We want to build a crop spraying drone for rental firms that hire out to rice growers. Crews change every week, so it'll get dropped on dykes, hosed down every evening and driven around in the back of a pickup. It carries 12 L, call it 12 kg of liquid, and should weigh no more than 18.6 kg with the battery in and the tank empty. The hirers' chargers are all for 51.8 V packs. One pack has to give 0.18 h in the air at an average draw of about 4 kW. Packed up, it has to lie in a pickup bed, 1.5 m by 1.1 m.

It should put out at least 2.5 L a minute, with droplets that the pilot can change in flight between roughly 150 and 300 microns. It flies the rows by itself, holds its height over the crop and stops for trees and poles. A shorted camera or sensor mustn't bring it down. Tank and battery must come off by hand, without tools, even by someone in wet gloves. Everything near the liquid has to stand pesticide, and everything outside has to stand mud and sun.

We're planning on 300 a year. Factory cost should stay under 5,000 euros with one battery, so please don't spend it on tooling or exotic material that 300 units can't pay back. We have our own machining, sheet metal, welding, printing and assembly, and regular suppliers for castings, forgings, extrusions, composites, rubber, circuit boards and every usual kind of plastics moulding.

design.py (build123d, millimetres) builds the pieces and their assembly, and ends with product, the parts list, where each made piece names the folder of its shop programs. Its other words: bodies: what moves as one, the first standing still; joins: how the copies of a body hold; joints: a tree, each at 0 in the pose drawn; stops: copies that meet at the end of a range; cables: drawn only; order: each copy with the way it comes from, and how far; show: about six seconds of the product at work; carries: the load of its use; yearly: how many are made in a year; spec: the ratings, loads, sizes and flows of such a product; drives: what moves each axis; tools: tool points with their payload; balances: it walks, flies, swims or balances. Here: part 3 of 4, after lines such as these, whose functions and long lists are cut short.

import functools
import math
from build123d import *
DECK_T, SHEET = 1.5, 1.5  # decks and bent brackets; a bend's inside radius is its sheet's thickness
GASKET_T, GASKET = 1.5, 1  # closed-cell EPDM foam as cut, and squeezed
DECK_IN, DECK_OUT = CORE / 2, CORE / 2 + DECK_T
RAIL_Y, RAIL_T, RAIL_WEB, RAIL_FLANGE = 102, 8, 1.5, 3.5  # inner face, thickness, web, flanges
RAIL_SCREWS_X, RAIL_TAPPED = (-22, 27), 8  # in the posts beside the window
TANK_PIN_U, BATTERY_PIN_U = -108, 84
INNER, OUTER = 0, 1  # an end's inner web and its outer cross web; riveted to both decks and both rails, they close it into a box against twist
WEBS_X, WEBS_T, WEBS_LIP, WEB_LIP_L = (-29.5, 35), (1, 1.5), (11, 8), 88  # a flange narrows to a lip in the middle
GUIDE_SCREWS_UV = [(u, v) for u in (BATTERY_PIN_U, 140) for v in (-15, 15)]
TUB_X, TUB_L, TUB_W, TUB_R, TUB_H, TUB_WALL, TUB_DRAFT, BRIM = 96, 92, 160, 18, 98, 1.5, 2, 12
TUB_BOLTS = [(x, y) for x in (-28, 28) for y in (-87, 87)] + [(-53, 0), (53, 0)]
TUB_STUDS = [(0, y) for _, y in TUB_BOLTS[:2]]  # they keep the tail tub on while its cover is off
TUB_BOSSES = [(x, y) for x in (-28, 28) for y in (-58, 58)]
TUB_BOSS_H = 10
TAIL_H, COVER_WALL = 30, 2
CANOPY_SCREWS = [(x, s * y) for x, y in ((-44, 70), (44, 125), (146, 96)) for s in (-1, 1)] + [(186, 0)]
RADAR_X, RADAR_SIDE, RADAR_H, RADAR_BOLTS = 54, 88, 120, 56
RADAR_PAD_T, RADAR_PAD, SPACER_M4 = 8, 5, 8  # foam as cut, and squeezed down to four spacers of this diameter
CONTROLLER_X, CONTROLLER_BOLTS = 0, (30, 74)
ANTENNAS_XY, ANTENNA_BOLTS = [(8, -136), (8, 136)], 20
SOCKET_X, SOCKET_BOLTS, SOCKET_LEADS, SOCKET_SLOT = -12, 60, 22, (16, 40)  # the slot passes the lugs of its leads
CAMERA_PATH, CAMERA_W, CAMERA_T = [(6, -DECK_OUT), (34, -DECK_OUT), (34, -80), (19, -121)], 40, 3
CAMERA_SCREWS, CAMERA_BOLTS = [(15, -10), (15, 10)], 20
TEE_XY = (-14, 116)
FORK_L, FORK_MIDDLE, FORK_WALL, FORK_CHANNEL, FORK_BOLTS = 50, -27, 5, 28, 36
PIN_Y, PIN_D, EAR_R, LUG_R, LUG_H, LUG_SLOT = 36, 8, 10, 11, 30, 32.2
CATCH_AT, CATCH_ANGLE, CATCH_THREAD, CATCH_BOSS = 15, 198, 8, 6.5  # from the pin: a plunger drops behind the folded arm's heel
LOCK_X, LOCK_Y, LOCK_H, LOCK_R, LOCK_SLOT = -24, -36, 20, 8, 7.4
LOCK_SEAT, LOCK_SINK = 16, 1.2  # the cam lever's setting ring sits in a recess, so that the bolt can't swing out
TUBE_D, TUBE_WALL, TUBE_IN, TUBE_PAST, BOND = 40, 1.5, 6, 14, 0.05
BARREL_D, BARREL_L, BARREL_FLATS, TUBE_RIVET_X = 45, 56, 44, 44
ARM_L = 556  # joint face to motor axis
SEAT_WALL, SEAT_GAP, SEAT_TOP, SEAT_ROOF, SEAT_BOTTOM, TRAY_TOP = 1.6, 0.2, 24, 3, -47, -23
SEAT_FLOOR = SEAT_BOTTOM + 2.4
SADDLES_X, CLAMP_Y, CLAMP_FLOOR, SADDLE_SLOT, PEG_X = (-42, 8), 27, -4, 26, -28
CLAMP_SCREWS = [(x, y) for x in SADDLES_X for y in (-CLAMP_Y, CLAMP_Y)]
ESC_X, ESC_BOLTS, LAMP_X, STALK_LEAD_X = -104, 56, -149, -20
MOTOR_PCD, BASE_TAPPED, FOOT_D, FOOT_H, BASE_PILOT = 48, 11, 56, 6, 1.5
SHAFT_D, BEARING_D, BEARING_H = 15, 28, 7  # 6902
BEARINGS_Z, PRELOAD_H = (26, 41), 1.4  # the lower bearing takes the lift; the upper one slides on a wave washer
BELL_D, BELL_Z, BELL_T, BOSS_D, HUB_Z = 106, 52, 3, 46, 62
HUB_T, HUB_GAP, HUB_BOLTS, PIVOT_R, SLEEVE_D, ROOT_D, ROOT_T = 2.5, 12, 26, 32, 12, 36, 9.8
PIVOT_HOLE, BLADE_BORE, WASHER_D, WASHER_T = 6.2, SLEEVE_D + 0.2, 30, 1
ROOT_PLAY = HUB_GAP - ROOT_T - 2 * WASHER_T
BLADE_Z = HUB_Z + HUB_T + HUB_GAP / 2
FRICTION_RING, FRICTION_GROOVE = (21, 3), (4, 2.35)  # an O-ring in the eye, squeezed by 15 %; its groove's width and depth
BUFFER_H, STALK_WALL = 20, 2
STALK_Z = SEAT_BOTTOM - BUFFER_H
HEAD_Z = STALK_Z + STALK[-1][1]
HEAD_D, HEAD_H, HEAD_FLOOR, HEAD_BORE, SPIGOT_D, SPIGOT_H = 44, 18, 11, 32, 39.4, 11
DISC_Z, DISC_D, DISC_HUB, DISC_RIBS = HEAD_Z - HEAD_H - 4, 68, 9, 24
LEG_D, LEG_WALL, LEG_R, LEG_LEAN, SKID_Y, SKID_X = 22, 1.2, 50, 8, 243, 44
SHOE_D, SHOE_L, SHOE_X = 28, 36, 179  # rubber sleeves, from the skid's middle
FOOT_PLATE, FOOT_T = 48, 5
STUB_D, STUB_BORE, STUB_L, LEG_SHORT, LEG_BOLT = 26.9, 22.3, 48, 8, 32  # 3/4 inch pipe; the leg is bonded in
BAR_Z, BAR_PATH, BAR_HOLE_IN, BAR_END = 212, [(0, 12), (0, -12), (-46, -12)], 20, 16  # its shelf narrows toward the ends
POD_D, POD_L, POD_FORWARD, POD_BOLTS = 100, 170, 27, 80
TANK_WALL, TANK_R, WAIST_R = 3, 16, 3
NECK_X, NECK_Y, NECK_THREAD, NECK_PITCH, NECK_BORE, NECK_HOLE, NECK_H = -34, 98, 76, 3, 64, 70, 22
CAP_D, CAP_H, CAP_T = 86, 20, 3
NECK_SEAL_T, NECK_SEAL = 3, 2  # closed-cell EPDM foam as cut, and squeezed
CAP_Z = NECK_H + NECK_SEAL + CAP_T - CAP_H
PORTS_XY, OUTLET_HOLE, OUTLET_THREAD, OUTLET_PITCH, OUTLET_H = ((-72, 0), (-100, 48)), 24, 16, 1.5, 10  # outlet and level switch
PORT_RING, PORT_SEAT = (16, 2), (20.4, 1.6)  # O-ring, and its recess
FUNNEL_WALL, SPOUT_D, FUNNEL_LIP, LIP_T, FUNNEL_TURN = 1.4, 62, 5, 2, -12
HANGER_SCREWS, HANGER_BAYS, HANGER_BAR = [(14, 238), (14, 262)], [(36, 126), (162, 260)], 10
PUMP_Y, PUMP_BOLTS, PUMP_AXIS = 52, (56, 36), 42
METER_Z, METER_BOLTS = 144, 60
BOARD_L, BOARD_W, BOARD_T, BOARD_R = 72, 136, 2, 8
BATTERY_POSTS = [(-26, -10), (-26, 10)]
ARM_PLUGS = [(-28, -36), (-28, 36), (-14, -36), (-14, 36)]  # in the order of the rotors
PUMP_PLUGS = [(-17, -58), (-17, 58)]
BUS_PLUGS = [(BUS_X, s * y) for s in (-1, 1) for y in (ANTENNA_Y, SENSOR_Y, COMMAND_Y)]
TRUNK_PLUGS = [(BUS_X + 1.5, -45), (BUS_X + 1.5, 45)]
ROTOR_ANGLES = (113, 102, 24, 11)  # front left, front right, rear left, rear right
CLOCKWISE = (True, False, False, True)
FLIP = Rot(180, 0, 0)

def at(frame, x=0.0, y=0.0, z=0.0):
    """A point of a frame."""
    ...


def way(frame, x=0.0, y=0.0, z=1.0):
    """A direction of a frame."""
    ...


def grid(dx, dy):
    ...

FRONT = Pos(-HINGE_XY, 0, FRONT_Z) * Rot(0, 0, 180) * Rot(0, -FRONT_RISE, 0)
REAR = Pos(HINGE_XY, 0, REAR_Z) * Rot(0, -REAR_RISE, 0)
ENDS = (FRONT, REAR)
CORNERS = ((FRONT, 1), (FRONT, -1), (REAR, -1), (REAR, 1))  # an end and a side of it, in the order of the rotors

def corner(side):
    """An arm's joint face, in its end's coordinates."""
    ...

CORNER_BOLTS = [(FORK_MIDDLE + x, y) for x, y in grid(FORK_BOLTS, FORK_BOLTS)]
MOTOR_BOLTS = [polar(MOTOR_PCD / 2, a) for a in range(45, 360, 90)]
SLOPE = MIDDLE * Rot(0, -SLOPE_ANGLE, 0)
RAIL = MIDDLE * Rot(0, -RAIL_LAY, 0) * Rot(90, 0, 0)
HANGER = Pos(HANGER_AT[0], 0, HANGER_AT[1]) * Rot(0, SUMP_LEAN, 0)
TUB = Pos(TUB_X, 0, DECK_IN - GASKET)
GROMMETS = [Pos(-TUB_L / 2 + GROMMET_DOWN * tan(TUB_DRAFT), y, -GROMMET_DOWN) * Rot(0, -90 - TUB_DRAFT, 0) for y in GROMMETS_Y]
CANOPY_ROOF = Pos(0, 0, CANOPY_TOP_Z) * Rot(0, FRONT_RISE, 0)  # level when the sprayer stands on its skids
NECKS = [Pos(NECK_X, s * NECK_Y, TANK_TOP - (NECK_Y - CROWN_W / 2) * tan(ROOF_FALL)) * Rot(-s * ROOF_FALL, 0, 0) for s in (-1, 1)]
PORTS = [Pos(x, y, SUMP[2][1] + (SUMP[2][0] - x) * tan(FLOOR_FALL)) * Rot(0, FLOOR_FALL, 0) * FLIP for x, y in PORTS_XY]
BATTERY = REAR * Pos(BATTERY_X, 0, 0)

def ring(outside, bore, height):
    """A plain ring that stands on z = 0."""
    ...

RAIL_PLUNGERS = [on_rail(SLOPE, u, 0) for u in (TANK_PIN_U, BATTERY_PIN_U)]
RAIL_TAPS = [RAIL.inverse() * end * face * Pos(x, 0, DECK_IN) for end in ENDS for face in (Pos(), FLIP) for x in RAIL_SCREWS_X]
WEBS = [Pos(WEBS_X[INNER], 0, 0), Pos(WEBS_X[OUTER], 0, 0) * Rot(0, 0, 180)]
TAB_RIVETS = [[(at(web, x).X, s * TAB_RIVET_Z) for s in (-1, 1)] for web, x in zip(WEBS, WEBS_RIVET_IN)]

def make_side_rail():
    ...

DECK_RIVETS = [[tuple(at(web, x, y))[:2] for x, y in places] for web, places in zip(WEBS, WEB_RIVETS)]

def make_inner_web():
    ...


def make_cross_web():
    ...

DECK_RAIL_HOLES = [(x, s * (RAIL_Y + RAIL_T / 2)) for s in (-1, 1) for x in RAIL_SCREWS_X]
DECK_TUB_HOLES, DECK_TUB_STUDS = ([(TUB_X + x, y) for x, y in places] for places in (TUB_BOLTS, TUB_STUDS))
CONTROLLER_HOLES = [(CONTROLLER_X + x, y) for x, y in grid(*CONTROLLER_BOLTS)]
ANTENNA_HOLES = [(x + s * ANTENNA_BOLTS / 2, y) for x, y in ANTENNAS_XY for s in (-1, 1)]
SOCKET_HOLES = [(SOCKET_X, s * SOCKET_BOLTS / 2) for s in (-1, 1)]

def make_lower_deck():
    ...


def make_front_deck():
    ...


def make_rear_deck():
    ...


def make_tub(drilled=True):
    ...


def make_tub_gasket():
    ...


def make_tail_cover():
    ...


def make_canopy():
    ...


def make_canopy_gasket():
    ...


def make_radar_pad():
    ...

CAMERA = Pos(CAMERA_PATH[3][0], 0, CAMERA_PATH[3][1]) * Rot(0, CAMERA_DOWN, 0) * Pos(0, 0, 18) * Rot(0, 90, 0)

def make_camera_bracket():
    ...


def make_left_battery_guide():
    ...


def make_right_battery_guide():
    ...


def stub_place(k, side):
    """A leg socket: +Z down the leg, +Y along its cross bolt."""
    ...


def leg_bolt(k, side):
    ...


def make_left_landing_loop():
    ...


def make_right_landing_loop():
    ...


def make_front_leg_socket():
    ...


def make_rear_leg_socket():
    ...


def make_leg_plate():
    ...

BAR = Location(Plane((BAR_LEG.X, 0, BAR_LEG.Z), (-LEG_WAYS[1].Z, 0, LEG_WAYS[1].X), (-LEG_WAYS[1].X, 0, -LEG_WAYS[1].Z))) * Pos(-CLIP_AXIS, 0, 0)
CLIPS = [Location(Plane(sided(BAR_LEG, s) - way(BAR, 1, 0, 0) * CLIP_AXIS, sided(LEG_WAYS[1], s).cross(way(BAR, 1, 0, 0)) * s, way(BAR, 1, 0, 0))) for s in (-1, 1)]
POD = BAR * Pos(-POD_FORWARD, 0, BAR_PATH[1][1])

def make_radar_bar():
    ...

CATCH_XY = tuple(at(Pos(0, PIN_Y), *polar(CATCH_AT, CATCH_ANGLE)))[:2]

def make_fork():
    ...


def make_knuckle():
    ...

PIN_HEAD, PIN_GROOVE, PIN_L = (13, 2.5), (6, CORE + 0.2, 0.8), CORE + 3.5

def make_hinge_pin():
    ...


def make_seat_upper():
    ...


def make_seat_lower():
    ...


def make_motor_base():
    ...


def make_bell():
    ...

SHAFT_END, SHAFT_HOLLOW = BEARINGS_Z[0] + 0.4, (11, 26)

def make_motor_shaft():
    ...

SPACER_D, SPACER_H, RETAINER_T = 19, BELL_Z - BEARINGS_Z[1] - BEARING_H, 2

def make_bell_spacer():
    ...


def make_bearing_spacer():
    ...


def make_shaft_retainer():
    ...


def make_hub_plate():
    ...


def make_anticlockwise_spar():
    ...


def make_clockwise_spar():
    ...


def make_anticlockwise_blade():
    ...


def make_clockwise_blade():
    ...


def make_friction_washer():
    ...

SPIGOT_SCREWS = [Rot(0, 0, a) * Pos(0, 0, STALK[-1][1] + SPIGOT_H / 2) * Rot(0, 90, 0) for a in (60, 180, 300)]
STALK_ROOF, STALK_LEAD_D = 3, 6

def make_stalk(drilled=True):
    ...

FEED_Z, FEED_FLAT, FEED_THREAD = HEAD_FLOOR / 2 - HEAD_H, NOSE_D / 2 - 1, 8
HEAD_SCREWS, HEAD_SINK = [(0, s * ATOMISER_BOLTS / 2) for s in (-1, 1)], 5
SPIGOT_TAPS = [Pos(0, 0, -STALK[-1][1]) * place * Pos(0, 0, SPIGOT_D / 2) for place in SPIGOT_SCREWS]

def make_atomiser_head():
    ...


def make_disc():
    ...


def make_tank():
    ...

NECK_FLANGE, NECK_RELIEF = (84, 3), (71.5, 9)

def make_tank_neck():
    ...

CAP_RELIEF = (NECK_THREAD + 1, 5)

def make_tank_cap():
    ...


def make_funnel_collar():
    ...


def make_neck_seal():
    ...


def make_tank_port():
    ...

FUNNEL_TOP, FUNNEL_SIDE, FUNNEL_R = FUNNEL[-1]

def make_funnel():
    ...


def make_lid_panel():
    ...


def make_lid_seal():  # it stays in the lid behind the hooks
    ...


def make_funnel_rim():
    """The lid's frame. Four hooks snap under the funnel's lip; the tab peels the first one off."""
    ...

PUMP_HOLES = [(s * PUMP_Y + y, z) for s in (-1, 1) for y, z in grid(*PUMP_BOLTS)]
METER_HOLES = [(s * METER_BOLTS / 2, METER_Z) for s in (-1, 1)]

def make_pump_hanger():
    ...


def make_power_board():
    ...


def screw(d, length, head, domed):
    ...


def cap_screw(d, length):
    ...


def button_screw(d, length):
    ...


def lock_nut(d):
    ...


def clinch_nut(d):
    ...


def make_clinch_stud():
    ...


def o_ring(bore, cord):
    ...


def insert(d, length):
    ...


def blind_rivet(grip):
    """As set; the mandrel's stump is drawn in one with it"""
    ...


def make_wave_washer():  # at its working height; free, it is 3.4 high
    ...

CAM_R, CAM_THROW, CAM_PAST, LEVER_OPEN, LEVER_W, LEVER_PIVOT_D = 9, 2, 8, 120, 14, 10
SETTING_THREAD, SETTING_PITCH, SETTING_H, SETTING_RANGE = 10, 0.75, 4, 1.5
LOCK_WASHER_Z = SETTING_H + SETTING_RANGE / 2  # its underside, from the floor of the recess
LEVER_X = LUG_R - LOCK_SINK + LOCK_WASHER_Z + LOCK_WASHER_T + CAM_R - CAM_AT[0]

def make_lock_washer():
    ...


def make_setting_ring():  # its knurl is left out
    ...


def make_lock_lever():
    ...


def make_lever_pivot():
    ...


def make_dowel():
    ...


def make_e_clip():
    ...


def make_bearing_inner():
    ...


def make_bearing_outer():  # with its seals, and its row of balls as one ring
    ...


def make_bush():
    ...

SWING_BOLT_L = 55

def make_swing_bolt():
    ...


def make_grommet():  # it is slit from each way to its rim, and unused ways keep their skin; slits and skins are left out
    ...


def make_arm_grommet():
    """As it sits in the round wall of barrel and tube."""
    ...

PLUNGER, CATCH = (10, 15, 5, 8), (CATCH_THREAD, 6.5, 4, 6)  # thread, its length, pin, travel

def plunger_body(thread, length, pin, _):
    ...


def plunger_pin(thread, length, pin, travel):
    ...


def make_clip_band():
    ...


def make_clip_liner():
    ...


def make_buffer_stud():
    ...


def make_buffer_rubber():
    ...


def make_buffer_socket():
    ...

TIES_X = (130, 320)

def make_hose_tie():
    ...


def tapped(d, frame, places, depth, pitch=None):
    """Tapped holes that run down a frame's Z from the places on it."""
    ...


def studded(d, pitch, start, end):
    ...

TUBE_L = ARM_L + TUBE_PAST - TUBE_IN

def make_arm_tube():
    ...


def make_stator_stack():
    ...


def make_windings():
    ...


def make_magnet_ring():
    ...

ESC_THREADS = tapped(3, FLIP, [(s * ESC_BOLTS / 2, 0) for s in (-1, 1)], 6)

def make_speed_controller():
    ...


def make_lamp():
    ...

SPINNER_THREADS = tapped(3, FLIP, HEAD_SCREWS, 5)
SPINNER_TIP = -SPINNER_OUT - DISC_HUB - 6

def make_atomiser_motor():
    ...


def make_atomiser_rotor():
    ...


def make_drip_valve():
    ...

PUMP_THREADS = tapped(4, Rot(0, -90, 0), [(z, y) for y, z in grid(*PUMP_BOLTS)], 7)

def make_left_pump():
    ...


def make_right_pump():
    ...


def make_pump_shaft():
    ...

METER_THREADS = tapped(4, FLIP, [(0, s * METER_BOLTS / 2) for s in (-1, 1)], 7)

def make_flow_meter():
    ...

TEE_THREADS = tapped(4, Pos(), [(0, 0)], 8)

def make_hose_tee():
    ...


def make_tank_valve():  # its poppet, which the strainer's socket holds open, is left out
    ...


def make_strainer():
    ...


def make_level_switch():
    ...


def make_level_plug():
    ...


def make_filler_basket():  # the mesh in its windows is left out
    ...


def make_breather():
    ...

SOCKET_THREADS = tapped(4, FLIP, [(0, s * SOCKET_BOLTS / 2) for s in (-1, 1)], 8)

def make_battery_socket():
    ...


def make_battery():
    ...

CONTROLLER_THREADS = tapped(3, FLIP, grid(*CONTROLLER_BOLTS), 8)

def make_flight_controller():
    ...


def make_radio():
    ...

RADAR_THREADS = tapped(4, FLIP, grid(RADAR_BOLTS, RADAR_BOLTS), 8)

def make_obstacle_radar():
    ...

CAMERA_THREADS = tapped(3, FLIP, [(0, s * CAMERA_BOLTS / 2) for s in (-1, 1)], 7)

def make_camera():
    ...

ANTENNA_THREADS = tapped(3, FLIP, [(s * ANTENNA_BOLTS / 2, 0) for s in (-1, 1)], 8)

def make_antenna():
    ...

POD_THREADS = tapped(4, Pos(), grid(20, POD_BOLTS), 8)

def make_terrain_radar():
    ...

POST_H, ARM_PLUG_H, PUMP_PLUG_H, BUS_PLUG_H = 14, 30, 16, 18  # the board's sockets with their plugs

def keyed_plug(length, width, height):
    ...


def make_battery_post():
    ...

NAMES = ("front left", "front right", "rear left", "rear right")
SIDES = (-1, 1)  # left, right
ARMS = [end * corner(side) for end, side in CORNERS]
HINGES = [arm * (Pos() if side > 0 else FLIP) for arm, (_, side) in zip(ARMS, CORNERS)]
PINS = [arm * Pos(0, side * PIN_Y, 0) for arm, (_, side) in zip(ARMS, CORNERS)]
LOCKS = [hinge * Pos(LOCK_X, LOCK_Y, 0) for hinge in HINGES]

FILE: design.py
LEVERS = [hinge * Pos(LEVER_X, LOCK_Y, 0) for hinge in HINGES]
SETTING_RINGS = [hinge * Pos(LUG_R - LOCK_SINK, LOCK_Y, 0) * Rot(0, 90, 0) for hinge in HINGES]
LOCK_WASHERS = [place * Pos(0, 0, LOCK_WASHER_Z) for place in SETTING_RINGS]
CATCHES = [arm * Pos(CATCH_XY[0], side * CATCH_XY[1], DECK_IN) for arm, (_, side) in zip(ARMS, CORNERS)]
MOTORS = [arm * Pos(ARM_L, 0, 0) for arm in ARMS]
ROTORS = [motor * Rot(0, 0, angle - heading) for motor, angle, heading in zip(MOTORS, ROTOR_ANGLES, (225, 135, -45, 45))]
PIVOTS = [rotor * Rot(0, 0, a) * Pos(PIVOT_R, 0, BLADE_Z) for rotor in ROTORS for a in (0, 180)]
ROOTS = [pivot * Pos(0, 0, -ROOT_PLAY / 2) for pivot in PIVOTS]
STALKS = [motor * Pos(0, 0, STALK_Z) for motor in MOTORS]
BUFFERS = [motor * Pos(0, 0, SEAT_BOTTOM) * FLIP for motor in MOTORS]
HEADS = [motor * Pos(0, 0, HEAD_Z) for motor in MOTORS]
SPINNERS = [head * Pos(0, 0, HEAD_FLOOR - HEAD_H) for head in HEADS]
VALVES = [head * Pos(FEED_FLAT, 0, FEED_Z) for head in HEADS]
TUBS = [end * TUB for end in ENDS]
ON_BOSSES = Pos(0, 0, TUB_WALL - TUB_H + TUB_BOSS_H)
BOARD_TOP = TUBS[1] * ON_BOSSES * Pos(0, 0, BOARD_T)
DECK_TOP, SQUEEZED = Pos(0, 0, DECK_OUT), Pos(0, 0, (GASKET - GASKET_T) / 2)
CANOPY = FRONT * DECK_TOP * Pos(0, 0, GASKET)
RADAR = CANOPY * CANOPY_ROOF * Pos(RADAR_X, 0, 0)
RADAR_SEAT = RADAR * Pos(0, 0, 0.05)  # forming thins the roof least
LEGS = [(k, side) for side in SIDES for k in (0, 1)]
LEG_PLATES = [ENDS[k] * corner(side if k else -side) * Pos(FORK_MIDDLE, 0, -DECK_OUT - FOOT_T) for k, side in LEGS]
OUTER_FACE = [Pos(0, side * (RAIL_Y + RAIL_T), 0) for side in SIDES]
OUTWARD = [Rot(-side * 90, 0, 0) for side in SIDES]
PLUNGERS = [SLOPE * face * Pos(u, 0, 0) * out for u in (TANK_PIN_U, BATTERY_PIN_U) for face, out in zip(OUTER_FACE, OUTWARD)]
GUIDE_SCREWS = [SLOPE * face * Pos(u, 0, v) * out for face, out in zip(OUTER_FACE, OUTWARD) for u, v in GUIDE_SCREWS_UV]
HANGER_BOLTS = [HANGER * face * Pos(x, 0, z) * out for face, out in zip(OUTER_FACE, OUTWARD) for x, z in HANGER_SCREWS]
BEHIND_RAIL = Pos(0, 0, -RAIL_T - SHEET) * FLIP
PUMPS = [HANGER * Pos(SHEET, side * PUMP_Y, 0) for side in SIDES]
METER = HANGER * Pos(SHEET, 0, METER_Z) * Rot(0, 90, 0)
TEES = [end * Pos(*TEE_XY, -DECK_OUT) for end in ENDS]
FUNNEL_PLACE = NECKS[0] * Pos(0, 0, CAP_Z + CAP_H) * Rot(0, 0, FUNNEL_TURN)
LID = FUNNEL_PLACE * Pos(0, 0, FUNNEL_TOP)
OUTLET, LEVEL = (port * Pos(0, 0, OUTLET_H) for port in PORTS)
SHOES = [Pos(SKID_X + x - SHOE_L / 2, side * SKID_Y, SHOE_D / 2) * Rot(0, 90, 0) for side in SIDES for x in (-SHOE_X, SHOE_X)]


def spread(frames, places, z=0.0, turn=Pos()):
    """The places (x, y) at height z in each of the frames."""
    return [frame * Pos(x, y, z) * turn for frame in frames for x, y in places]


def raised(frames, z, turn=Pos()):
    return spread(frames, [(0, 0)], z, turn)


ON_FLANGES = [spread(ENDS, places, -DECK_OUT, FLIP) + spread(ENDS, places, DECK_OUT) for places in DECK_RIVETS]
ON_TABS = [[end * Pos(x, side * (RAIL_Y + RAIL_T), z) * OUTWARD[side > 0] for end, side in CORNERS for x, z in places] for places in TAB_RIVETS]


if __name__ == "__main__":
    side_rail, lower_deck, tub, tub_gasket, leg_plate = make_side_rail(), make_lower_deck(), make_tub(), make_tub_gasket(), make_leg_plate()
    front_socket, rear_socket, fork, knuckle, hinge_pin = make_front_leg_socket(), make_rear_leg_socket(), make_fork(), make_knuckle(), make_hinge_pin()
    seat_upper, seat_lower, motor_base, bell, motor_shaft = make_seat_upper(), make_seat_lower(), make_motor_base(), make_bell(), make_motor_shaft()
    bell_spacer, retainer, hub_plate, friction_washer = make_bell_spacer(), make_shaft_retainer(), make_hub_plate(), make_friction_washer()
    stalk, atomiser_head, disc, tank_neck, neck_seal, tank_port = make_stalk(), make_atomiser_head(), make_disc(), make_tank_neck(), make_neck_seal(), make_tank_port()
    arm_tube, bush, e_clip, swing_bolt, dowel, arm_grommet = make_arm_tube(), make_bush(), make_e_clip(), make_swing_bolt(), make_dowel(), make_arm_grommet()
    lock_lever, lever_pivot, lock_washer, setting_ring = make_lock_lever(), make_lever_pivot(), make_lock_washer(), make_setting_ring()
    cross_web, inner_web, tube_rivet = make_cross_web(), make_inner_web(), blind_rivet((BARREL_FLATS - TUBE_D) / 2 + TUBE_WALL)
    inner_web_rivet, web_rivet = (blind_rivet(DECK_T + sheet) for sheet in WEBS_T)
    inner_tab_rivet, tab_rivet = (blind_rivet(RAIL_T + sheet) for sheet in WEBS_T)
    latch_body, latch_pin, catch_body, catch_pin = plunger_body(*PLUNGER), plunger_pin(*PLUNGER), plunger_body(*CATCH), plunger_pin(*CATCH)
    stack, windings, magnet_ring, inner_ring, outer_ring = make_stator_stack(), make_windings(), make_magnet_ring(), make_bearing_inner(), make_bearing_outer()
    esc, lamp, hose_tie, grommet, hose_tee = make_speed_controller(), make_lamp(), make_hose_tie(), make_grommet(), make_hose_tee()
    buffer_stud, buffer_rubber, buffer_socket = make_buffer_stud(), make_buffer_rubber(), make_buffer_socket()
    spinner, spinner_rotor, drip_valve, pump_shaft = make_atomiser_motor(), make_atomiser_rotor(), make_drip_valve(), make_pump_shaft()
    clip_band, clip_liner, post, antenna, skid_shoe = make_clip_band(), make_clip_liner(), make_battery_post(), make_antenna(), ring(SHOE_D, LEG_D - 0.4, SHOE_L)
    wave_washer, motor_sleeve, motor_washer = make_wave_washer(), ring(SPACER_M4, 4.3, SEAT_ROOF), ring(12, 4.3, 1)
    arm_plug, pump_plug, bus_plug = keyed_plug(21, 10.4, ARM_PLUG_H), keyed_plug(10.2, 5.2, PUMP_PLUG_H), keyed_plug(7.4, 9.6, BUS_PLUG_H)
    hub_spacer, pivot_sleeve, m4_washer, m6_washer = ring(SPACER_M4, 4.3, HUB_GAP), ring(SLEEVE_D, 6.4, HUB_GAP), ring(9, 4.3, 0.8), ring(12, 6.4, 1.6)
    button = functools.cache(button_screw)
    cap = functools.cache(cap_screw)
    nut = functools.cache(lock_nut)
    m3_clinch, m4_clinch, m3_insert = clinch_nut(3), clinch_nut(4), insert(3, 6)
    seat_screw, stud, radar_spacer, bearing_spacer = screw(4.2, 16, (8, 3.1, 3), True), make_clinch_stud(), ring(SPACER_M4, 4.3, RADAR_PAD), make_bearing_spacer()
    friction_ring, port_ring = o_ring(*FRICTION_RING), o_ring(*PORT_RING)

    assembly = Compound(children=[
        *[Pos(0, side * (RAIL_Y + RAIL_T / 2), 0) * RAIL * side_rail for side in SIDES],  # Side rail
        *[place * lower_deck for place in raised(ENDS, -DECK_OUT)],  # Lower deck
        *[end * WEBS[OUTER] * cross_web for end in ENDS],  # Cross web
        *[end * WEBS[INNER] * inner_web for end in ENDS],  # Inner web
        *[place * web_rivet for place in ON_FLANGES[OUTER]],  # Web rivet
        *[place * inner_web_rivet for place in ON_FLANGES[INNER]],  # Inner web rivet
        *[place * tab_rivet for place in ON_TABS[OUTER]],  # Tab rivet
        *[place * inner_tab_rivet for place in ON_TABS[INNER]],  # Inner tab rivet
        FRONT * Pos(0, 0, DECK_IN) * make_front_deck(),  # Front deck-1
        REAR * Pos(0, 0, DECK_IN) * make_rear_deck(),  # Rear deck-1
        *[place * button(4, 8) for place in spread(ENDS, DECK_RAIL_HOLES, -DECK_OUT, FLIP) + spread(ENDS, DECK_RAIL_HOLES, DECK_OUT)],  # Deck screw
        *[place * fork for place in HINGES],  # Fork
        *[place * cap(4, 55) for place in spread(ARMS, CORNER_BOLTS, DECK_OUT)],  # Corner bolt
        *[place * hinge_pin for place in raised(PINS, DECK_IN)],  # Hinge pin
        *[place * e_clip for place in raised(PINS, DECK_IN - PIN_GROOVE[1] - 0.75)],  # Pin clip
        *[place * swing_bolt for place in LOCKS],  # Swing bolt
        *[place * dowel for place in raised(LOCKS, -LOCK_H / 2)],  # Lock dowel
        *[place * setting_ring for place in SETTING_RINGS],  # Setting ring
        *[place * lock_washer for place in LOCK_WASHERS],  # Lock washer
        *[place * lock_lever for place in LEVERS],  # Lock lever
        *[place * lever_pivot for place in LEVERS],  # Lever pivot
        *[place * catch_body for place in CATCHES],  # Fold catch body
        *[place * catch_pin for place in CATCHES],  # Fold catch pin

        Location() * make_left_landing_loop(),  # Left landing loop-1
        Location() * make_right_landing_loop(),  # Right landing loop-1
        *[place * skid_shoe for place in SHOES],  # Skid shoe
        *[stub_place(0, side) * front_socket for side in SIDES],  # Front leg socket
        *[stub_place(1, side) * rear_socket for side in SIDES],  # Rear leg socket
        *[place * leg_plate for place in LEG_PLATES],  # Leg plate
        *[leg_bolt(*leg) * Pos(0, 0, STUB_D / 2) * button(5, 35) for leg in LEGS],  # Leg bolt
        *[leg_bolt(*leg) * Pos(0, 0, -STUB_D / 2) * FLIP * nut(5) for leg in LEGS],  # Leg nut
        *[place * clip_band for place in CLIPS],  # Leg clip
        *[place * clip_liner for place in CLIPS],  # Leg clip liner

        *[place * button(6, 12) for place in spread(CLIPS, [(BAR_HOLE_IN, 0)], 2.2)],  # Clip screw
        *[place * nut(6) for place in spread(CLIPS, [(BAR_HOLE_IN, 0)], -SHEET, FLIP)],  # Clip nut
        BAR * make_radar_bar(),  # Radar bar-1
        POD * make_terrain_radar(),  # Terrain radar-1
        *[place * button(4, 8) for place in spread([POD], grid(20, POD_BOLTS), SHEET)],  # Terrain radar screw

        *[place * tub for place in TUBS],  # Tub
        *[place * SQUEEZED * tub_gasket for place in (*TUBS, REAR * DECK_TOP * Pos(TUB_X, 0, 0))],  # Tub gasket
        *[place * seat * grommet for place in TUBS for seat in GROMMETS],  # Grommet
        *[place * m3_insert for place in spread([place * ON_BOSSES for place in TUBS], TUB_BOSSES)],  # Tub insert
        *[place * button(3, 8) for place in spread([place * ON_BOSSES for place in TUBS], TUB_BOSSES, BOARD_T)],  # Board screw
        *[place * stud for place in spread([FRONT], DECK_TUB_HOLES, DECK_OUT, FLIP) + spread(ENDS, DECK_TUB_STUDS, DECK_OUT, FLIP)],  # Tub stud
        *[place * button(3, 12) for place in spread([REAR], DECK_TUB_HOLES, DECK_OUT + GASKET + COVER_WALL)],  # Tail tub bolt
        *[place * nut(3) for place in spread(TUBS, TUB_BOLTS + TUB_STUDS, -TUB_WALL, FLIP)],  # Tub nut
        TUBS[0] * ON_BOSSES * make_radio(),  # Radio-1
        TUBS[1] * ON_BOSSES * make_power_board(),  # Power board-1
        *[place * post for place in spread([BOARD_TOP], BATTERY_POSTS)],  # Battery post
        *[place * arm_plug for place in spread([BOARD_TOP], ARM_PLUGS)],  # Arm plug
        *[place * pump_plug for place in spread([BOARD_TOP], PUMP_PLUGS)],  # Pump plug
        *[place * bus_plug for place in spread([BOARD_TOP], BUS_PLUGS)],  # Bus plug
        *[place * keyed_plug(7.4, 12.6, BUS_PLUG_H) for place in spread([BOARD_TOP], TRUNK_PLUGS)],  # Trunk plug
        REAR * DECK_TOP * Pos(TUB_X, 0, GASKET) * make_tail_cover(),  # Tail cover-1
        FRONT * DECK_TOP * Pos(CONTROLLER_X, 0, 0) * make_flight_controller(),  # Flight controller-1
        *[place * button(3, 8) for place in spread([FRONT], CONTROLLER_HOLES, DECK_IN, FLIP)],  # Controller screw
        FRONT * DECK_TOP * SQUEEZED * make_canopy_gasket(),  # Canopy gasket-1
        CANOPY * make_canopy(),  # Canopy-1
        *[place * button(3, 8) for place in spread([CANOPY], CANOPY_SCREWS, COVER_WALL)],  # Canopy screw
        *[place * m3_clinch for place in spread([FRONT], CANOPY_SCREWS, DECK_IN, FLIP)],  # Canopy nut
        RADAR * Pos(0, 0, (RADAR_PAD - RADAR_PAD_T) / 2) * make_radar_pad(),  # Radar pad-1
        *[place * radar_spacer for place in spread([RADAR_SEAT], grid(RADAR_BOLTS, RADAR_BOLTS))],  # Radar spacer
        RADAR_SEAT * Pos(0, 0, RADAR_PAD) * make_obstacle_radar(),  # Obstacle radar-1
        *[place * m4_washer for place in spread([RADAR], grid(RADAR_BOLTS, RADAR_BOLTS), -COVER_WALL, FLIP)],  # Radar washer
        *[place * button(4, 12) for place in spread([RADAR], grid(RADAR_BOLTS, RADAR_BOLTS), -COVER_WALL - 0.8, FLIP)],  # Radar screw
        FRONT * make_camera_bracket(),  # Camera bracket-1
        *[place * button(4, 12) for place in spread([FRONT], CAMERA_SCREWS, -DECK_OUT - CAMERA_T, FLIP)],  # Bracket screw
        *[place * nut(4) for place in spread([FRONT], CAMERA_SCREWS, -DECK_IN)],  # Bracket nut
        FRONT * CAMERA * make_camera(),  # Camera-1
        *[FRONT * CAMERA * Pos(0, side * CAMERA_BOLTS / 2, -CAMERA_T) * FLIP * button(3, 8) for side in SIDES],  # Camera screw
        *[place * antenna for place in spread([REAR], ANTENNAS_XY, DECK_OUT)],  # Antenna
        *[place * button(3, 8) for place in spread([REAR], ANTENNA_HOLES, DECK_IN, FLIP)],  # Antenna screw

        REAR * DECK_TOP * Pos(SOCKET_X, 0, 0) * make_battery_socket(),  # Battery socket-1
        *[place * button(4, 8) for place in spread([REAR], SOCKET_HOLES, DECK_IN, FLIP)],  # Socket screw
        BATTERY * Pos(0, -RAIL_Y, 0) * make_left_battery_guide(),  # Left battery guide-1
        BATTERY * Pos(0, RAIL_Y, 0) * make_right_battery_guide(),  # Right battery guide-1
        *[place * button(4, 12) for place in GUIDE_SCREWS + HANGER_BOLTS],  # Rail screw
        *[place * BEHIND_RAIL * m4_clinch for place in GUIDE_SCREWS + HANGER_BOLTS],  # Rail nut
        BATTERY * make_battery(),  # Battery-1
        *[place * latch_body for place in PLUNGERS],  # Plunger body
        *[place * latch_pin for place in PLUNGERS],  # Plunger pin

        HANGER * make_pump_hanger(),  # Pump hanger-1
        PUMPS[0] * make_left_pump(),  # Left pump-1
        PUMPS[1] * make_right_pump(),  # Right pump-1
        PUMPS[0] * Pos(PUMP_AXIS, 0, 0) * FLIP * pump_shaft,  # Left pump shaft-1
        PUMPS[1] * Pos(PUMP_AXIS, 0, 0) * pump_shaft,  # Right pump shaft-1
        METER * make_flow_meter(),  # Flow meter-1
        *[HANGER * Pos(0, y, z) * Rot(0, -90, 0) * button(4, 8) for y, z in PUMP_HOLES + METER_HOLES],  # Pump screw
        *[place * hose_tee for place in TEES],  # Hose tee
        *[place * button(4, 8) for place in raised(TEES, DECK_T)],  # Tee screw
        Location() * make_tank(),  # Tank-1
        *[place * tank_neck for place in NECKS],  # Tank neck
        *[place * neck_seal for place in raised(NECKS, NECK_H + (NECK_SEAL - NECK_SEAL_T) / 2)],  # Neck seal
        NECKS[1] * Pos(0, 0, CAP_Z) * make_tank_cap(),  # Tank cap-1
        NECKS[0] * Pos(0, 0, CAP_Z) * make_funnel_collar(),  # Funnel collar-1
        FUNNEL_PLACE * make_funnel(),  # Funnel-1
        FUNNEL_PLACE * Pos(0, 0, FUNNEL_WALL) * make_filler_basket(),  # Filler basket-1
        LID * make_funnel_rim(),  # Funnel rim-1
        LID * Pos(0, 0, NECK_SEAL) * make_lid_panel(),  # Lid panel-1
        LID * Pos(0, 0, NECK_SEAL) * make_breather(),  # Breather-1
        LID * Pos(0, 0, (NECK_SEAL - NECK_SEAL_T) / 2) * make_lid_seal(),  # Lid seal-1
        *[place * tank_port for place in PORTS],  # Tank port
        *[place * port_ring for place in raised(PORTS, OUTLET_H - PORT_SEAT[1] / 2)],  # Port ring
        OUTLET * make_tank_valve(),  # Tank valve-1
        OUTLET * make_strainer(),  # Strainer-1
        LEVEL * make_level_switch(),  # Level switch-1
        LEVEL * make_level_plug(),  # Level plug-1

        *[place * knuckle for place in HINGES],  # Knuckle
        *[place * turn * Pos(0, 0, LUG_H / 2) * bush for place in PINS for turn in (Pos(), FLIP)],  # Hinge bush
        *[place * arm_tube for place in HINGES],  # Arm tube
        *[place * turn * Pos(TUBE_RIVET_X, 0, BARREL_FLATS / 2) * tube_rivet for place in ARMS for turn in (Pos(), FLIP)],  # Tube rivet
        *[place * arm_grommet for place in HINGES],  # Arm grommet
        *[place * hose_tie for place in spread(ARMS, [(x, 0) for x in TIES_X])],  # Hose tie
        *[place * seat_upper for place in MOTORS],  # Seat upper
        *[place * seat_lower for place in MOTORS],  # Seat lower
        *[place * seat_screw for place in spread(MOTORS, CLAMP_SCREWS, CLAMP_FLOOR, FLIP)],  # Seat screw
        *[place * esc for place in spread(MOTORS, [(ESC_X, 0)], SEAT_FLOOR)],  # Speed controller
        *[place * button(3, 6) for place in spread(MOTORS, [(ESC_X + s * ESC_BOLTS / 2, 0) for s in SIDES], SEAT_BOTTOM, FLIP)],  # Speed controller screw
        *[place * lamp for place in spread(MOTORS, [(LAMP_X, 0)], SEAT_BOTTOM)],  # Lamp

        *[place * motor_base for place in MOTORS],  # Motor base
        *[place * motor_sleeve for place in spread(MOTORS, MOTOR_BOLTS, SEAT_TOP - SEAT_ROOF)],  # Motor sleeve
        *[place * motor_washer for place in spread(MOTORS, MOTOR_BOLTS, SEAT_TOP - SEAT_ROOF, FLIP)],  # Motor washer
        *[place * button(4, 12) for place in spread(MOTORS, MOTOR_BOLTS, SEAT_TOP - SEAT_ROOF - 1, FLIP)],  # Motor screw
        *[place * wave_washer for place in raised(MOTORS, BEARINGS_Z[1] - PRELOAD_H)],  # Wave washer
        *[place * stack for place in MOTORS],  # Stator stack
        *[place * windings for place in MOTORS],  # Stator windings
        *[place * Pos(0, 0, z) * outer_ring for place in MOTORS for z in BEARINGS_Z],  # Bearing outer ring
        *[place * Pos(0, 0, z) * inner_ring for place in ROTORS for z in BEARINGS_Z],  # Bearing inner ring
        *[place * magnet_ring for place in ROTORS],  # Magnet ring
        *[place * bell for place in ROTORS],  # Bell
        *[place * motor_shaft for place in ROTORS],  # Motor shaft
        *[place * bell_spacer for place in raised(ROTORS, BELL_Z - SPACER_H)],  # Bell spacer
        *[place * bearing_spacer for place in raised(ROTORS, BEARINGS_Z[0] + BEARING_H)],  # Bearing spacer
        *[place * retainer for place in raised(ROTORS, BEARINGS_Z[0] - RETAINER_T)],  # Shaft retainer
        *[place * button(5, 12) for place in raised(ROTORS, BEARINGS_Z[0] - RETAINER_T, FLIP)],  # Retainer screw
        *[place * Pos(0, 0, z) * hub_plate for place in ROTORS for z in (HUB_Z, HUB_Z + HUB_T + HUB_GAP)],  # Hub plate
        *[place * hub_spacer for place in spread(ROTORS, grid(HUB_BOLTS, HUB_BOLTS), HUB_Z + HUB_T)],  # Hub spacer
        *[place * button(4, 25) for place in spread(ROTORS, grid(HUB_BOLTS, HUB_BOLTS), HUB_Z + 2 * HUB_T + HUB_GAP)],  # Hub screw
        *[place * pivot_sleeve for place in raised(PIVOTS, -HUB_GAP / 2)],  # Pivot sleeve
        *[place * Pos(0, 0, z) * friction_washer for place in PIVOTS for z in (-HUB_GAP / 2, HUB_GAP / 2 - WASHER_T)],  # Friction washer
        *[place * friction_ring for place in raised(ROOTS, (ROOT_T - FRICTION_GROOVE[1] + ROOT_PLAY) / 2)],  # Friction ring
        *[place * button(6, 25) for place in raised(PIVOTS, HUB_GAP / 2 + HUB_T)],  # Pivot bolt
        *[place * nut(6) for place in raised(PIVOTS, -HUB_GAP / 2 - HUB_T, FLIP)],  # Pivot nut
        *[place * make_clockwise_blade() for k, place in enumerate(ROOTS) if CLOCKWISE[k // 2]],  # Clockwise blade
        *[place * make_anticlockwise_blade() for k, place in enumerate(ROOTS) if not CLOCKWISE[k // 2]],  # Anticlockwise blade
        *[place * make_clockwise_spar() for k, place in enumerate(ROOTS) if CLOCKWISE[k // 2]],  # Clockwise spar
        *[place * make_anticlockwise_spar() for k, place in enumerate(ROOTS) if not CLOCKWISE[k // 2]],  # Anticlockwise spar

        *[place * buffer_stud for place in BUFFERS],  # Buffer stud
        *[place * buffer_rubber for place in BUFFERS],  # Buffer rubber
        *[place * buffer_socket for place in BUFFERS],  # Buffer socket
        *[place * nut(6) for place in raised(MOTORS, SEAT_FLOOR)],  # Buffer nut
        *[place * m6_washer for place in raised(STALKS, -STALK_ROOF, FLIP)],  # Stalk washer
        *[place * cap(6, 10) for place in raised(STALKS, -STALK_ROOF - 1.6, FLIP)],  # Stalk screw
        *[place * stalk for place in STALKS],  # Stalk
        *[place * atomiser_head for place in HEADS],  # Atomiser head
        *[place * seat * Pos(0, 0, HEAD_D / 2 - 0.1) * button(3, 6) for place in STALKS for seat in SPIGOT_SCREWS],  # Head screw
        *[place * spinner for place in SPINNERS],  # Atomiser motor
        *[place * spinner_rotor for place in SPINNERS],  # Atomiser rotor
        *[place * cap(3, 10) for place in spread(HEADS, HEAD_SCREWS, HEAD_SINK - HEAD_H, FLIP)],  # Atomiser screw
        *[place * drip_valve for place in VALVES],  # Drip valve
        *[place * disc for place in raised(MOTORS, DISC_Z)],  # Disc
        *[place * nut(4) for place in raised(MOTORS, DISC_Z - DISC_HUB, FLIP)],  # Disc nut
    ])


# ---------------------------------------------------------------- product

def made(name, material, finish, **more):
    return name, {"folder": name.lower().replace(" ", "_"), "material": material, "finish": finish, **more}


def sold(name, what, material=None, finish=None, grams=None, **more):
    known = {"material": material, "finish": finish, "grams": grams}
    return name, {"bought": what, **{key: value for key, value in known.items() if value}, **more}


def steel(name, what):
    return sold(name, what, "stainless steel 304", "stainless steel")


def bores(d, frames, depth, pitch=None):
    return [thread for frame in frames for thread in tapped(d, frame, [(0, 0)], depth, pitch)]


ALLOY, BENT_ALLOY, ANODISED, BLACK = "aluminium 6061-T6", "aluminium 5052-H32", "black anodised", "black plastic"
CREAM, SHELL = "#efe2c0 plastic", "light grey plastic"
MOTOR_KIT = "frameless outrunner motor 9616, 100 KV, 36N42P, 60 V 44 A, 3 kW peak"
ATOMISER_MOTOR = "sealed brushless inrunner motor 2836, 48 V 50 W, 15000 rpm"
PUMP = "brushless motor 22 to 60 V 70 W with driver and diaphragm pump head, 3.5 L/min, 5 bar, pulse-width input, IP67, push-in "
LATCH = "index plunger M10x1, thread 15, pin 5, travel 8, with rest position"
FOLD_CATCH = "short index plunger M8x1, thread 6.5, pin 4, travel 6, with rest position"
CAM_LEVER = "over-centre cam lever 63 mm, M6 tapped pivot, with thrust washer adjustable by 1.5 mm in a self-locking setting ring, 4 kN"
COUPLING = "self-closing quick coupling M16x1.5, FKM, with suction strainer 80 mesh under a screw cap and two 12 mm push-in couplings"
LEVEL_SWITCH = "float level switch M16x1.5, reed contact 12 V, with push-pull plug, IP67"
BUFFER = "rubber buffer mount 25 x 20 M6, stud 18 mm and tapped hole, chloroprene"
CLIP = "rubber-lined steel pipe clip DIN 3016, 22 mm, band 15, M6"

PIECES = dict([
    made("Side rail", ALLOY, ANODISED, threads=bores(4, RAIL_TAPS, RAIL_TAPPED) + tapped(10, Pos(0, 0, RAIL_T / 2), RAIL_PLUNGERS, RAIL_T, 1)),
    *[made(name, ALLOY, ANODISED) for name in ("Lower deck", "Front deck", "Rear deck", "Knuckle", "Left landing loop", "Right landing loop",
                                               "Front leg socket", "Rear leg socket", "Hub plate")],
    made("Fork", ALLOY, ANODISED, threads=bores(CATCH_THREAD, [Pos(*CATCH_XY) * turn * Pos(0, 0, DECK_IN) for turn in (Pos(), FLIP)], DECK_IN - LUG_SLOT / 2, 1)),
    made("Leg plate", ALLOY, ANODISED, threads=tapped(4, Pos(0, 0, FOOT_T), grid(FORK_BOLTS, FORK_BOLTS), FOOT_T)),
    *[made(name, BENT_ALLOY, ANODISED) for name in ("Cross web", "Radar bar", "Camera bracket", "Left battery guide", "Right battery guide", "Pump hanger")],
    made("Hinge pin", "stainless steel 420", "stainless steel"), made("Bell spacer", "stainless steel 303", "stainless steel"),
    made("Bearing spacer", ALLOY, "plain aluminium"), made("Shaft retainer", "stainless steel 304", "stainless steel"),
    *[made(name, "foam", "black rubber") for name in ("Tub gasket", "Canopy gasket", "Radar pad", "Neck seal", "Lid seal")],
    made("Tub", "ASA", "dark grey plastic"), made("Canopy", "ASA", SHELL), made("Tail cover", "ASA", SHELL),
    made("Power board", "FR4", "green"),
    made("Tank", "HDPE", CREAM),
    made("Tank neck", "HDPE", CREAM, threads=studded(NECK_THREAD, NECK_PITCH, (0, 0, NECK_RELIEF[1]), (0, 0, NECK_H))),
    made("Tank port", "HDPE", CREAM, threads=bores(OUTLET_THREAD, [Pos(0, 0, OUTLET_H - PORT_SEAT[1])], OUTLET_H - PORT_SEAT[1] + TANK_WALL, OUTLET_PITCH)),
    *[made(name, "PP", BLACK, threads=tapped(NECK_THREAD, FLIP, [(0, 0)], CAP_H - CAP_T - CAP_RELIEF[1], NECK_PITCH)) for name in ("Tank cap", "Funnel collar")],
    made("Funnel", "PP", "white plastic"), made("Lid panel", "PP", "white plastic"), made("Funnel rim", "PP", "#d2302c plastic"),
    made("Seat upper", "PA6-GF30", BLACK), made("Seat lower", "PA6-GF30", BLACK),
    made("Motor base", ALLOY, ANODISED, threads=tapped(4, Pos(0, 0, SEAT_TOP) * FLIP, MOTOR_BOLTS, BASE_TAPPED)),
    made("Bell", ALLOY, ANODISED, threads=tapped(4, Pos(0, 0, HUB_Z), grid(HUB_BOLTS, HUB_BOLTS), HUB_Z - BELL_Z)),
    made("Motor shaft", "stainless steel 303", "stainless steel", threads=bores(5, [Pos(0, 0, SHAFT_END) * FLIP], HUB_Z + HUB_T - SHAFT_HOLLOW[1] - SHAFT_END)),
    made("Friction washer", "acetal (POM)", BLACK),
    *[made(name, "PA6-GF30", "white plastic") for name in ("Clockwise blade", "Anticlockwise blade", "Clockwise spar", "Anticlockwise spar")],
    made("Stalk", "PP", BLACK), made("Disc", "acetal (POM)", BLACK),
    made("Atomiser head", ALLOY, ANODISED, threads=bores(6, [Pos(FEED_FLAT, 0, FEED_Z) * Rot(0, 90, 0)], FEED_THREAD) + bores(3, SPIGOT_TAPS, (SPIGOT_D - HEAD_BORE) / 2)),
    made("Inner web", BENT_ALLOY, ANODISED),

    # Screws in tapped metal, and the plungers, are set with medium threadlocker; every other screw has a nylon-insert nut or forms its thread.
    *[steel(name, what) for what, names in {
        "ISO7380 M3x6": ("Head screw", "Speed controller screw"), "STUD M3x10": ("Tub stud",),
        "ISO7380 M3x8": ("Board screw", "Controller screw", "Canopy screw", "Camera screw", "Antenna screw"), "ISO7380 M3x12": ("Tail tub bolt",),
        "ISO7380 M4x8": ("Deck screw", "Terrain radar screw", "Socket screw", "Pump screw", "Tee screw"),
        "ISO7380 M4x12": ("Motor screw", "Rail screw", "Bracket screw", "Radar screw"), "ISO7380 M4x25": ("Hub screw",),
        "ISO7380 M5x12": ("Retainer screw",), "ISO7380 M5x35": ("Leg bolt",), "ISO7380 M6x12": ("Clip screw",), "ISO7380 M6x25": ("Pivot bolt",),
        "ISO4762 M3x10": ("Atomiser screw",), "ISO4762 M4x55": ("Corner bolt",), "ISO4762 M6x10": ("Stalk screw",), "ISO7089 M6": ("Stalk washer",),
        "TAPPING 4.2x16": ("Seat screw",), "ISO10511 M3": ("Tub nut",), "ISO10511 M4": ("Bracket nut", "Disc nut"), "ISO7040 M5": ("Leg nut",),
        "ISO7040 M6": ("Clip nut", "Pivot nut", "Buffer nut"), "ISO7089 M4": ("Radar washer",),
        "CLINCH M3": ("Canopy nut",), "CLINCH M4": ("Rail nut",), "DIN6799 6": ("Pin clip",), "ISO2338 6x20": ("Lock dowel",)}.items() for name in names],
    sold("Tub insert", "INSERT M3x6"), sold("Friction ring", "ORING 21x3", "rubber EPDM"), sold("Port ring", "ORING 16x2", "rubber FKM"),
    sold("Bearing inner ring", "BEARING 6902"), sold("Bearing outer ring", "BEARING 6902"),
    sold("Swing bolt", "eye bolt DIN 444 B M6 x 55, with nylon locking patch", "stainless steel 304", "stainless steel", 15, threads=studded(6, 1, (12, 0, 0), (SWING_BOLT_L, 0, 0))),
    sold("Lock lever", CAM_LEVER, "aluminium", ANODISED, 17),
    sold("Lock washer", CAM_LEVER, "stainless steel, hardened", "stainless steel", 4, threads=studded(SETTING_THREAD, SETTING_PITCH, (0, 0, 0), (0, 0, -SETTING_H))),
    sold("Setting ring", CAM_LEVER, "aluminium", ANODISED, 1.2, threads=bores(SETTING_THREAD, [Pos(0, 0, SETTING_H)], SETTING_H, SETTING_PITCH)),
    sold("Lever pivot", CAM_LEVER, "stainless steel", "stainless steel", 6, threads=bores(6, [Rot(0, -90, 0) * Pos(0, 0, LEVER_PIVOT_D / 2)], LEVER_PIVOT_D)),
    sold("Fold catch body", FOLD_CATCH, "zinc steel", "zinc steel", 5, threads=studded(CATCH[0], 1, (0, 0, 0), (0, 0, -CATCH[1]))),
    sold("Fold catch pin", FOLD_CATCH, "steel pin, blackened, with a pa6 knob", "black", 5),
    sold("Hinge bush", "flanged composite bush 8 x 10 x 9.5, flange 15", "steel, lined with bronze and PTFE", "tin", 2.5),
    *[sold(name, "blind rivet 4 x 6, dome, aluminium, class H, grip 1 to 3", "aluminium AlMg3.5", ANODISED, 0.58, set=True) for name in ("Web rivet", "Inner web rivet")],
    *[sold(name, "blind rivet 4 x 14, dome, aluminium, class H, grip 8.5 to 10.5", "aluminium AlMg3.5", ANODISED, 1.03, set=True) for name in ("Tab rivet", "Inner tab rivet")],
    sold("Tube rivet", "blind rivet ISO 15983 4 x 8, dome, stainless A2, grip 2.5 to 4.5", "stainless steel 304", "stainless steel", 1.4, set=True),  # wet carbon would eat aluminium ones
    sold("Wave washer", "wave spring washer for bearing 6001, 27.6 x 23 x 0.3, 40 N", "spring steel", "bright steel", 0.43, flexible=True),
    sold("Motor sleeve", "aluminium round spacer M4 x 3, plain, outside 8", "aluminium", "plain aluminium", 0.29),
    sold("Motor washer", "large washer ISO 7093, 4.3 x 12 x 1", "stainless steel 304", "stainless steel", 0.78),
    sold("Skid shoe", "rubber sleeve 22 x 28 x 36", "rubber EPDM", "black rubber", 10, flexible=True),
    sold("Arm grommet", "rubber grommet for a 14 mm hole, 14 x 10, 4 mm panel", "rubber EPDM", "black rubber", 1, flexible=True),
    sold("Hub spacer", "aluminium round spacer M4 x 12, plain, outside 8", "aluminium", ANODISED, 1.16),
    sold("Radar spacer", "aluminium round spacer M4 x 5, plain, outside 8", "aluminium", "plain aluminium", 0.48),
    sold("Pivot sleeve", "aluminium round spacer M6 x 12, plain, outside 12", "aluminium", "plain aluminium", 2.6),
    sold("Grommet", "split multi-cable grommet for a 25 mm hole, 1.5 mm panel, one 7 mm and five 4.5 mm ways, IP65", "rubber EPDM", "black rubber", 3.3, flexible=True),
    sold("Plunger body", LATCH, "zinc steel", "zinc steel", 10, threads=studded(PLUNGER[0], 1, (0, 0, -1), (0, 0, -PLUNGER[1]))),
    sold("Plunger pin", LATCH, "steel pin, blackened, with a pa6 knob", "black", 10),
    sold("Leg clip", CLIP, "zinc steel", "zinc steel", 14), sold("Leg clip liner", CLIP, "rubber", "black rubber", 3, flexible=True),
    sold("Buffer stud", BUFFER, "zinc steel", "zinc steel", 11.3, threads=studded(6, 1, (0, 0, 0), (0, 0, -18))),
    sold("Buffer rubber", BUFFER, "rubber, 55 shore a", "black rubber", 8.8, flexible=True),
    sold("Buffer socket", BUFFER, "zinc steel", "zinc steel", 8.4, threads=bores(6, [Pos(0, 0, BUFFER_H)], 6)),
    sold("Hose tie", "cable tie 4.8 x 200, nylon, 220 N", "PA6", BLACK, 1.2, flexible=True),
    sold("Arm tube", f"roll-wrapped carbon fibre tube 40 x 37, cut to {TUBE_L} and drilled", "carbon fibre and epoxy", "#1c1c1e paint", 158),
    sold("Stator stack", MOTOR_KIT, "laminated silicon steel", "dark green paint", 218), sold("Stator windings", MOTOR_KIT, "copper, varnished", "copper", 145),
    sold("Magnet ring", MOTOR_KIT, "steel ring with neodymium magnets", "black paint", 138),
    sold("Speed controller", "potted rotor speed controller 14S 80 A, 120 A peak, with a 3 A atomiser channel and lamp output, plug-in leads, CAN, IP67", "aluminium", ANODISED, 115, threads=ESC_THREADS),
    sold("Lamp", "LED navigation lamp 8 mm, 12 V 0.5 W, IP67", "PC", "#2fd06a plastic", 2),
    sold("Atomiser motor", ATOMISER_MOTOR, "aluminium", ANODISED, 48, threads=SPINNER_THREADS),
    sold("Atomiser rotor", ATOMISER_MOTOR, "stainless steel", "stainless steel", 22, threads=studded(4, 0.7, (0, 0, SPINNER_TIP + 8), (0, 0, SPINNER_TIP))),
    sold("Drip valve", "anti-drip check valve elbow M6 with seal ring and 1.0 mm metering orifice, 8 mm push-in, 0.3 bar, FKM", "acetal", BLACK, 6, threads=studded(6, 1, (0, 0, 0), (-6, 0, 0))),
    sold("Left pump", PUMP + "ports left", "PP and aluminium", BLACK, 430, threads=PUMP_THREADS),
    sold("Right pump", PUMP + "ports right", "PP and aluminium", BLACK, 430, threads=PUMP_THREADS),
    sold("Left pump shaft", PUMP + "ports left", "steel", "steel", 90), sold("Right pump shaft", PUMP + "ports right", "steel", "steel", 90),
    sold("Flow meter", "two-channel electromagnetic flow meter with two pump speed outputs, 0.25 to 6 L/min, 8 mm push-in, 12 V 1 W, CAN, IP67", "PP", BLACK, 110, threads=METER_THREADS),
    sold("Hose tee", "push-in hose tee 8 mm with M4 brass insert", "acetal", BLACK, 6, threads=TEE_THREADS),
    sold("Tank valve", COUPLING, "PP", BLACK, 7, threads=studded(OUTLET_THREAD, OUTLET_PITCH, (0, 0, 0), (0, 0, -12))), sold("Strainer", COUPLING, "PP", BLACK, 42),
    sold("Filler basket", "filler strainer basket 56 x 70, flange 66, 50 mesh", "PP", "white plastic", 12),
    sold("Breather", "snap-in two-way tank vent and safety relief valve for a 10 mm hole, in at 5 mbar, out at 50 mbar", "rubber FKM", "white rubber", 1, flexible=True),
    sold("Level switch", LEVEL_SWITCH, "PP", BLACK, 15, threads=studded(OUTLET_THREAD, OUTLET_PITCH, (0, 0, 0), (0, 0, -12))), sold("Level plug", LEVEL_SWITCH, "PA6", BLACK, 3),
    sold("Battery", "lithium battery pack 14S 51.8 V 16 Ah 829 Wh, 15C, with protection board, thermistor, fuse and power switch", "aluminium and PC", "#8f9194 paint", 5800),
    sold("Battery socket", "anti-spark blade socket for drone battery, keyed, with data contacts, 60 V 200 A, 300 A peak", "PA6 and copper", SHELL, 70, threads=SOCKET_THREADS),
    sold("Battery post", "25-pin solder terminal M8 with ring lug and boot, 250 A", "brass", "tin", 20),
    sold("Arm plug", "XT90 board socket with its plug, 90 A", "PA6 and brass", "yellow plastic", 14),
    sold("Pump plug", "XT30 board socket with its plug, 30 A", "PA6 and brass", "yellow plastic", 2),
    sold("Bus plug", "Micro-Fit 3.0 4-pin board socket with its latching plug, 5 A", "PA6 and brass", BLACK, 1.5),
    sold("Trunk plug", "Micro-Fit 3.0 6-pin board socket with its latching plug, 5 A", "PA6 and brass", BLACK, 2),
    sold("Flight controller", "sprayer flight controller with damped inertial sensors, compass and barometer, two 12 V inputs, fused sensor sockets, CAN, 3 W", "aluminium", ANODISED, 120, threads=CONTROLLER_THREADS),
    sold("Radio", "control and video radio link with inner aerials, 2.4 GHz, 12 V 4 W", "aluminium", "plain aluminium", 95),
    sold("Obstacle radar", "all-round obstacle radar 24 GHz, 1 to 20 m, 12 V 6 W, CAN, IP67", "PC", "#8e8c8c plastic", 290, threads=RADAR_THREADS),
    sold("Camera", "720p flight camera with two lamps, 12 V 8 W, IP67", "aluminium", ANODISED, 85, threads=CAMERA_THREADS),
    sold("Antenna", "RTK satellite antenna with receiver, 12 V 1 W, CAN, IP67", "PC", SHELL, 35, threads=ANTENNA_THREADS),
    sold("Terrain radar", "terrain-following radar 24 GHz, 12 V 4 W, CAN, IP67", "PC", "#2c2d30 plastic", 250, threads=POD_THREADS),
])


def nth(name, k, each=1):
    """The copies of a piece that belong to the k-th of several like assemblies."""
    return [f"{name}-{k * each + n + 1}" for n in range(each)]


def several(k, **counts):
    return [copy for name, each in counts.items() for copy in nth(name.replace("_", " "), k, each)]


def one(name, k=0):
    return f"{name}-{k + 1}"


def blades(k, piece="blade"):
    return nth(f"Clockwise {piece}" if CLOCKWISE[k] else f"Anticlockwise {piece}", k // 2, 2)


PUMP_NAMES = ("Left pump", "Right pump")
LATCHES = ("left tank latch", "right tank latch", "left battery latch", "right battery latch")
BODIES = {"frame": ["Side rail-1"], "battery": ["Battery-1"], **{latch: nth("Plunger pin", k) for k, latch in enumerate(LATCHES)},
          "tank": several(0, Tank=1, Tank_neck=2, Neck_seal=2, Tank_cap=1, Funnel_collar=1, Funnel=1, Filler_basket=1, Tank_port=2, Port_ring=2, Tank_valve=1, Level_switch=1,
                          Funnel_rim=1, Lid_panel=1, Lid_seal=1, Breather=1),
          "strainer": ["Strainer-1"], "level plug": ["Level plug-1"],
          **{name.lower(): [f"{name} shaft-1"] for name in PUMP_NAMES}}

for k, name in enumerate(NAMES):
    BODIES |= {
        f"{name} arm": several(k, Knuckle=1, Hinge_bush=2, Arm_tube=1, Tube_rivet=2, Arm_grommet=1, Hose_tie=2, Seat_upper=1, Seat_lower=1, Seat_screw=4,
                               Speed_controller=1, Speed_controller_screw=2, Lamp=1, Motor_base=1, Motor_sleeve=4, Motor_washer=4, Motor_screw=4,
                               Stator_stack=1, Stator_windings=1, Bearing_outer_ring=2, Wave_washer=1,
                               Buffer_stud=1, Buffer_rubber=1, Buffer_socket=1, Buffer_nut=1, Stalk_washer=1, Stalk_screw=1, Stalk=1, Atomiser_head=1, Head_screw=3, Atomiser_motor=1,
                               Atomiser_screw=2, Drip_valve=1),
        f"{name} rotor": several(k, Bell=1, Magnet_ring=1, Motor_shaft=1, Bell_spacer=1, Bearing_spacer=1, Shaft_retainer=1, Retainer_screw=1, Bearing_inner_ring=2, Hub_plate=2, Hub_spacer=4,
                                 Hub_screw=4, Pivot_sleeve=2, Friction_washer=4, Pivot_bolt=2, Pivot_nut=2),
        **{f"{name} blade {n + 1}": [blades(k)[n], blades(k, "spar")[n], one("Friction ring", 2 * k + n)] for n in (0, 1)}, f"{name} disc": several(k, Atomiser_rotor=1, Disc=1, Disc_nut=1),
        f"{name} lock bolt": several(k, Swing_bolt=1, Lever_pivot=1), f"{name} lock lever": nth("Lock lever", k), f"{name} lock washer": several(k, Lock_washer=1, Setting_ring=1),
        f"{name} fold catch": nth("Fold catch pin", k)}


def joined(how, firsts, seconds):
    """Joins of like copies: each of the firsts to its share of the seconds."""
    return [[copy, seconds[n * len(seconds) // len(firsts)], how] for n, copy in enumerate(firsts)]


def every(name, count):
    return nth(name, 0, count)


LOOPS = ["Left landing loop-1", "Right landing loop-1"]
LEG_SOCKETS = [one(("Front leg socket", "Rear leg socket")[k], side > 0) for k, side in LEGS]
PLUGS = every("Battery post", 2) + every("Arm plug", 4) + every("Pump plug", 2) + every("Bus plug", 6) + every("Trunk plug", 2)
JOINS = [
    *joined("weld", LEG_SOCKETS, every("Leg plate", 4)), *joined("clamp", every("Leg clip liner", 2), LOOPS),
    *joined("glue", LEG_SOCKETS, LOOPS), *joined("glue", every("Skid shoe", 4), LOOPS),
    *joined("stake", every("Web rivet", 24), 2 * every("Cross web", 2)), *joined("stake", every("Tab rivet", 8), every("Cross web", 2)),
    *joined("stake", every("Inner web rivet", 32), 2 * every("Inner web", 2)), *joined("stake", every("Inner tab rivet", 8), every("Inner web", 2)),
    *joined("stake", every("Tube rivet", 8), every("Arm tube", 4)), *joined("snap", every("Arm grommet", 4), every("Knuckle", 4)),
    *joined("press", every("Lock dowel", 4), every("Fork", 4)), *joined("snap", every("Pin clip", 4), every("Hinge pin", 4)),
    *joined("press", every("Canopy nut", 7), ["Front deck-1"]), *joined("press", every("Rail nut", 8), ["Left battery guide-1", "Right battery guide-1"]),
    *joined("press", every("Rail nut", 12)[8:], ["Pump hanger-1"]), *joined("press", every("Tub stud", 8), ["Front deck-1"]),
    *joined("press", every("Tub stud", 10)[8:], ["Rear deck-1"]),
    *joined("press", every("Tub insert", 8), every("Tub", 2)),  # they are melted in
    *joined("snap", every("Grommet", 8), every("Tub", 2)),
    *joined("solder", PLUGS, ["Power board-1"]),  # only the sockets are soldered; each is drawn in one with its plug or lug
    *joined("weld", every("Tank neck", 2) + every("Tank port", 2), ["Tank-1"]), ["Funnel collar-1", "Funnel-1", "weld"], ["Filler basket-1", "Funnel-1", "rests"],
    ["Lid panel-1", "Funnel rim-1", "weld"], ["Lid seal-1", "Funnel rim-1", "snap"], ["Funnel rim-1", "Funnel-1", "snap"], ["Breather-1", "Lid panel-1", "snap"],
    *joined("press", every("Hinge bush", 8), every("Knuckle", 4)), *joined("glue", every("Arm tube", 4), every("Knuckle", 4)),
    *joined("tie", every("Hose tie", 8), every("Arm tube", 4)), *joined("clamp", every("Seat upper", 4), every("Arm tube", 4)),
    *joined("clamp", every("Seat lower", 4), every("Arm tube", 4)), *joined("glue", every("Lamp", 4), every("Seat lower", 4)),
    *joined("glue", every("Stator stack", 4), every("Motor base", 4)), *joined("press", every("Bearing outer ring", 8)[::2], every("Motor base", 4)),
    *joined("glue", every("Magnet ring", 4), every("Bell", 4)), *joined("press", every("Motor shaft", 4), every("Bell", 4)),
    *joined("press", every("Bearing inner ring", 8), every("Motor shaft", 4)), *[join for k in range(4) for join in joined("overmould", blades(k), blades(k, "spar"))]]


def joint(name, on, frame, kind="hinge", **more):
    return {"name": name, "type": kind, "on": on, "moves": more.pop("moves", name), "at": at(frame), "axis": way(frame), **more}


WASHER_LIFT, LOCK_SWING, LOCK_RANGE = 2.7, 35, 42  # the open handle stops on the rail's end, short of the leads
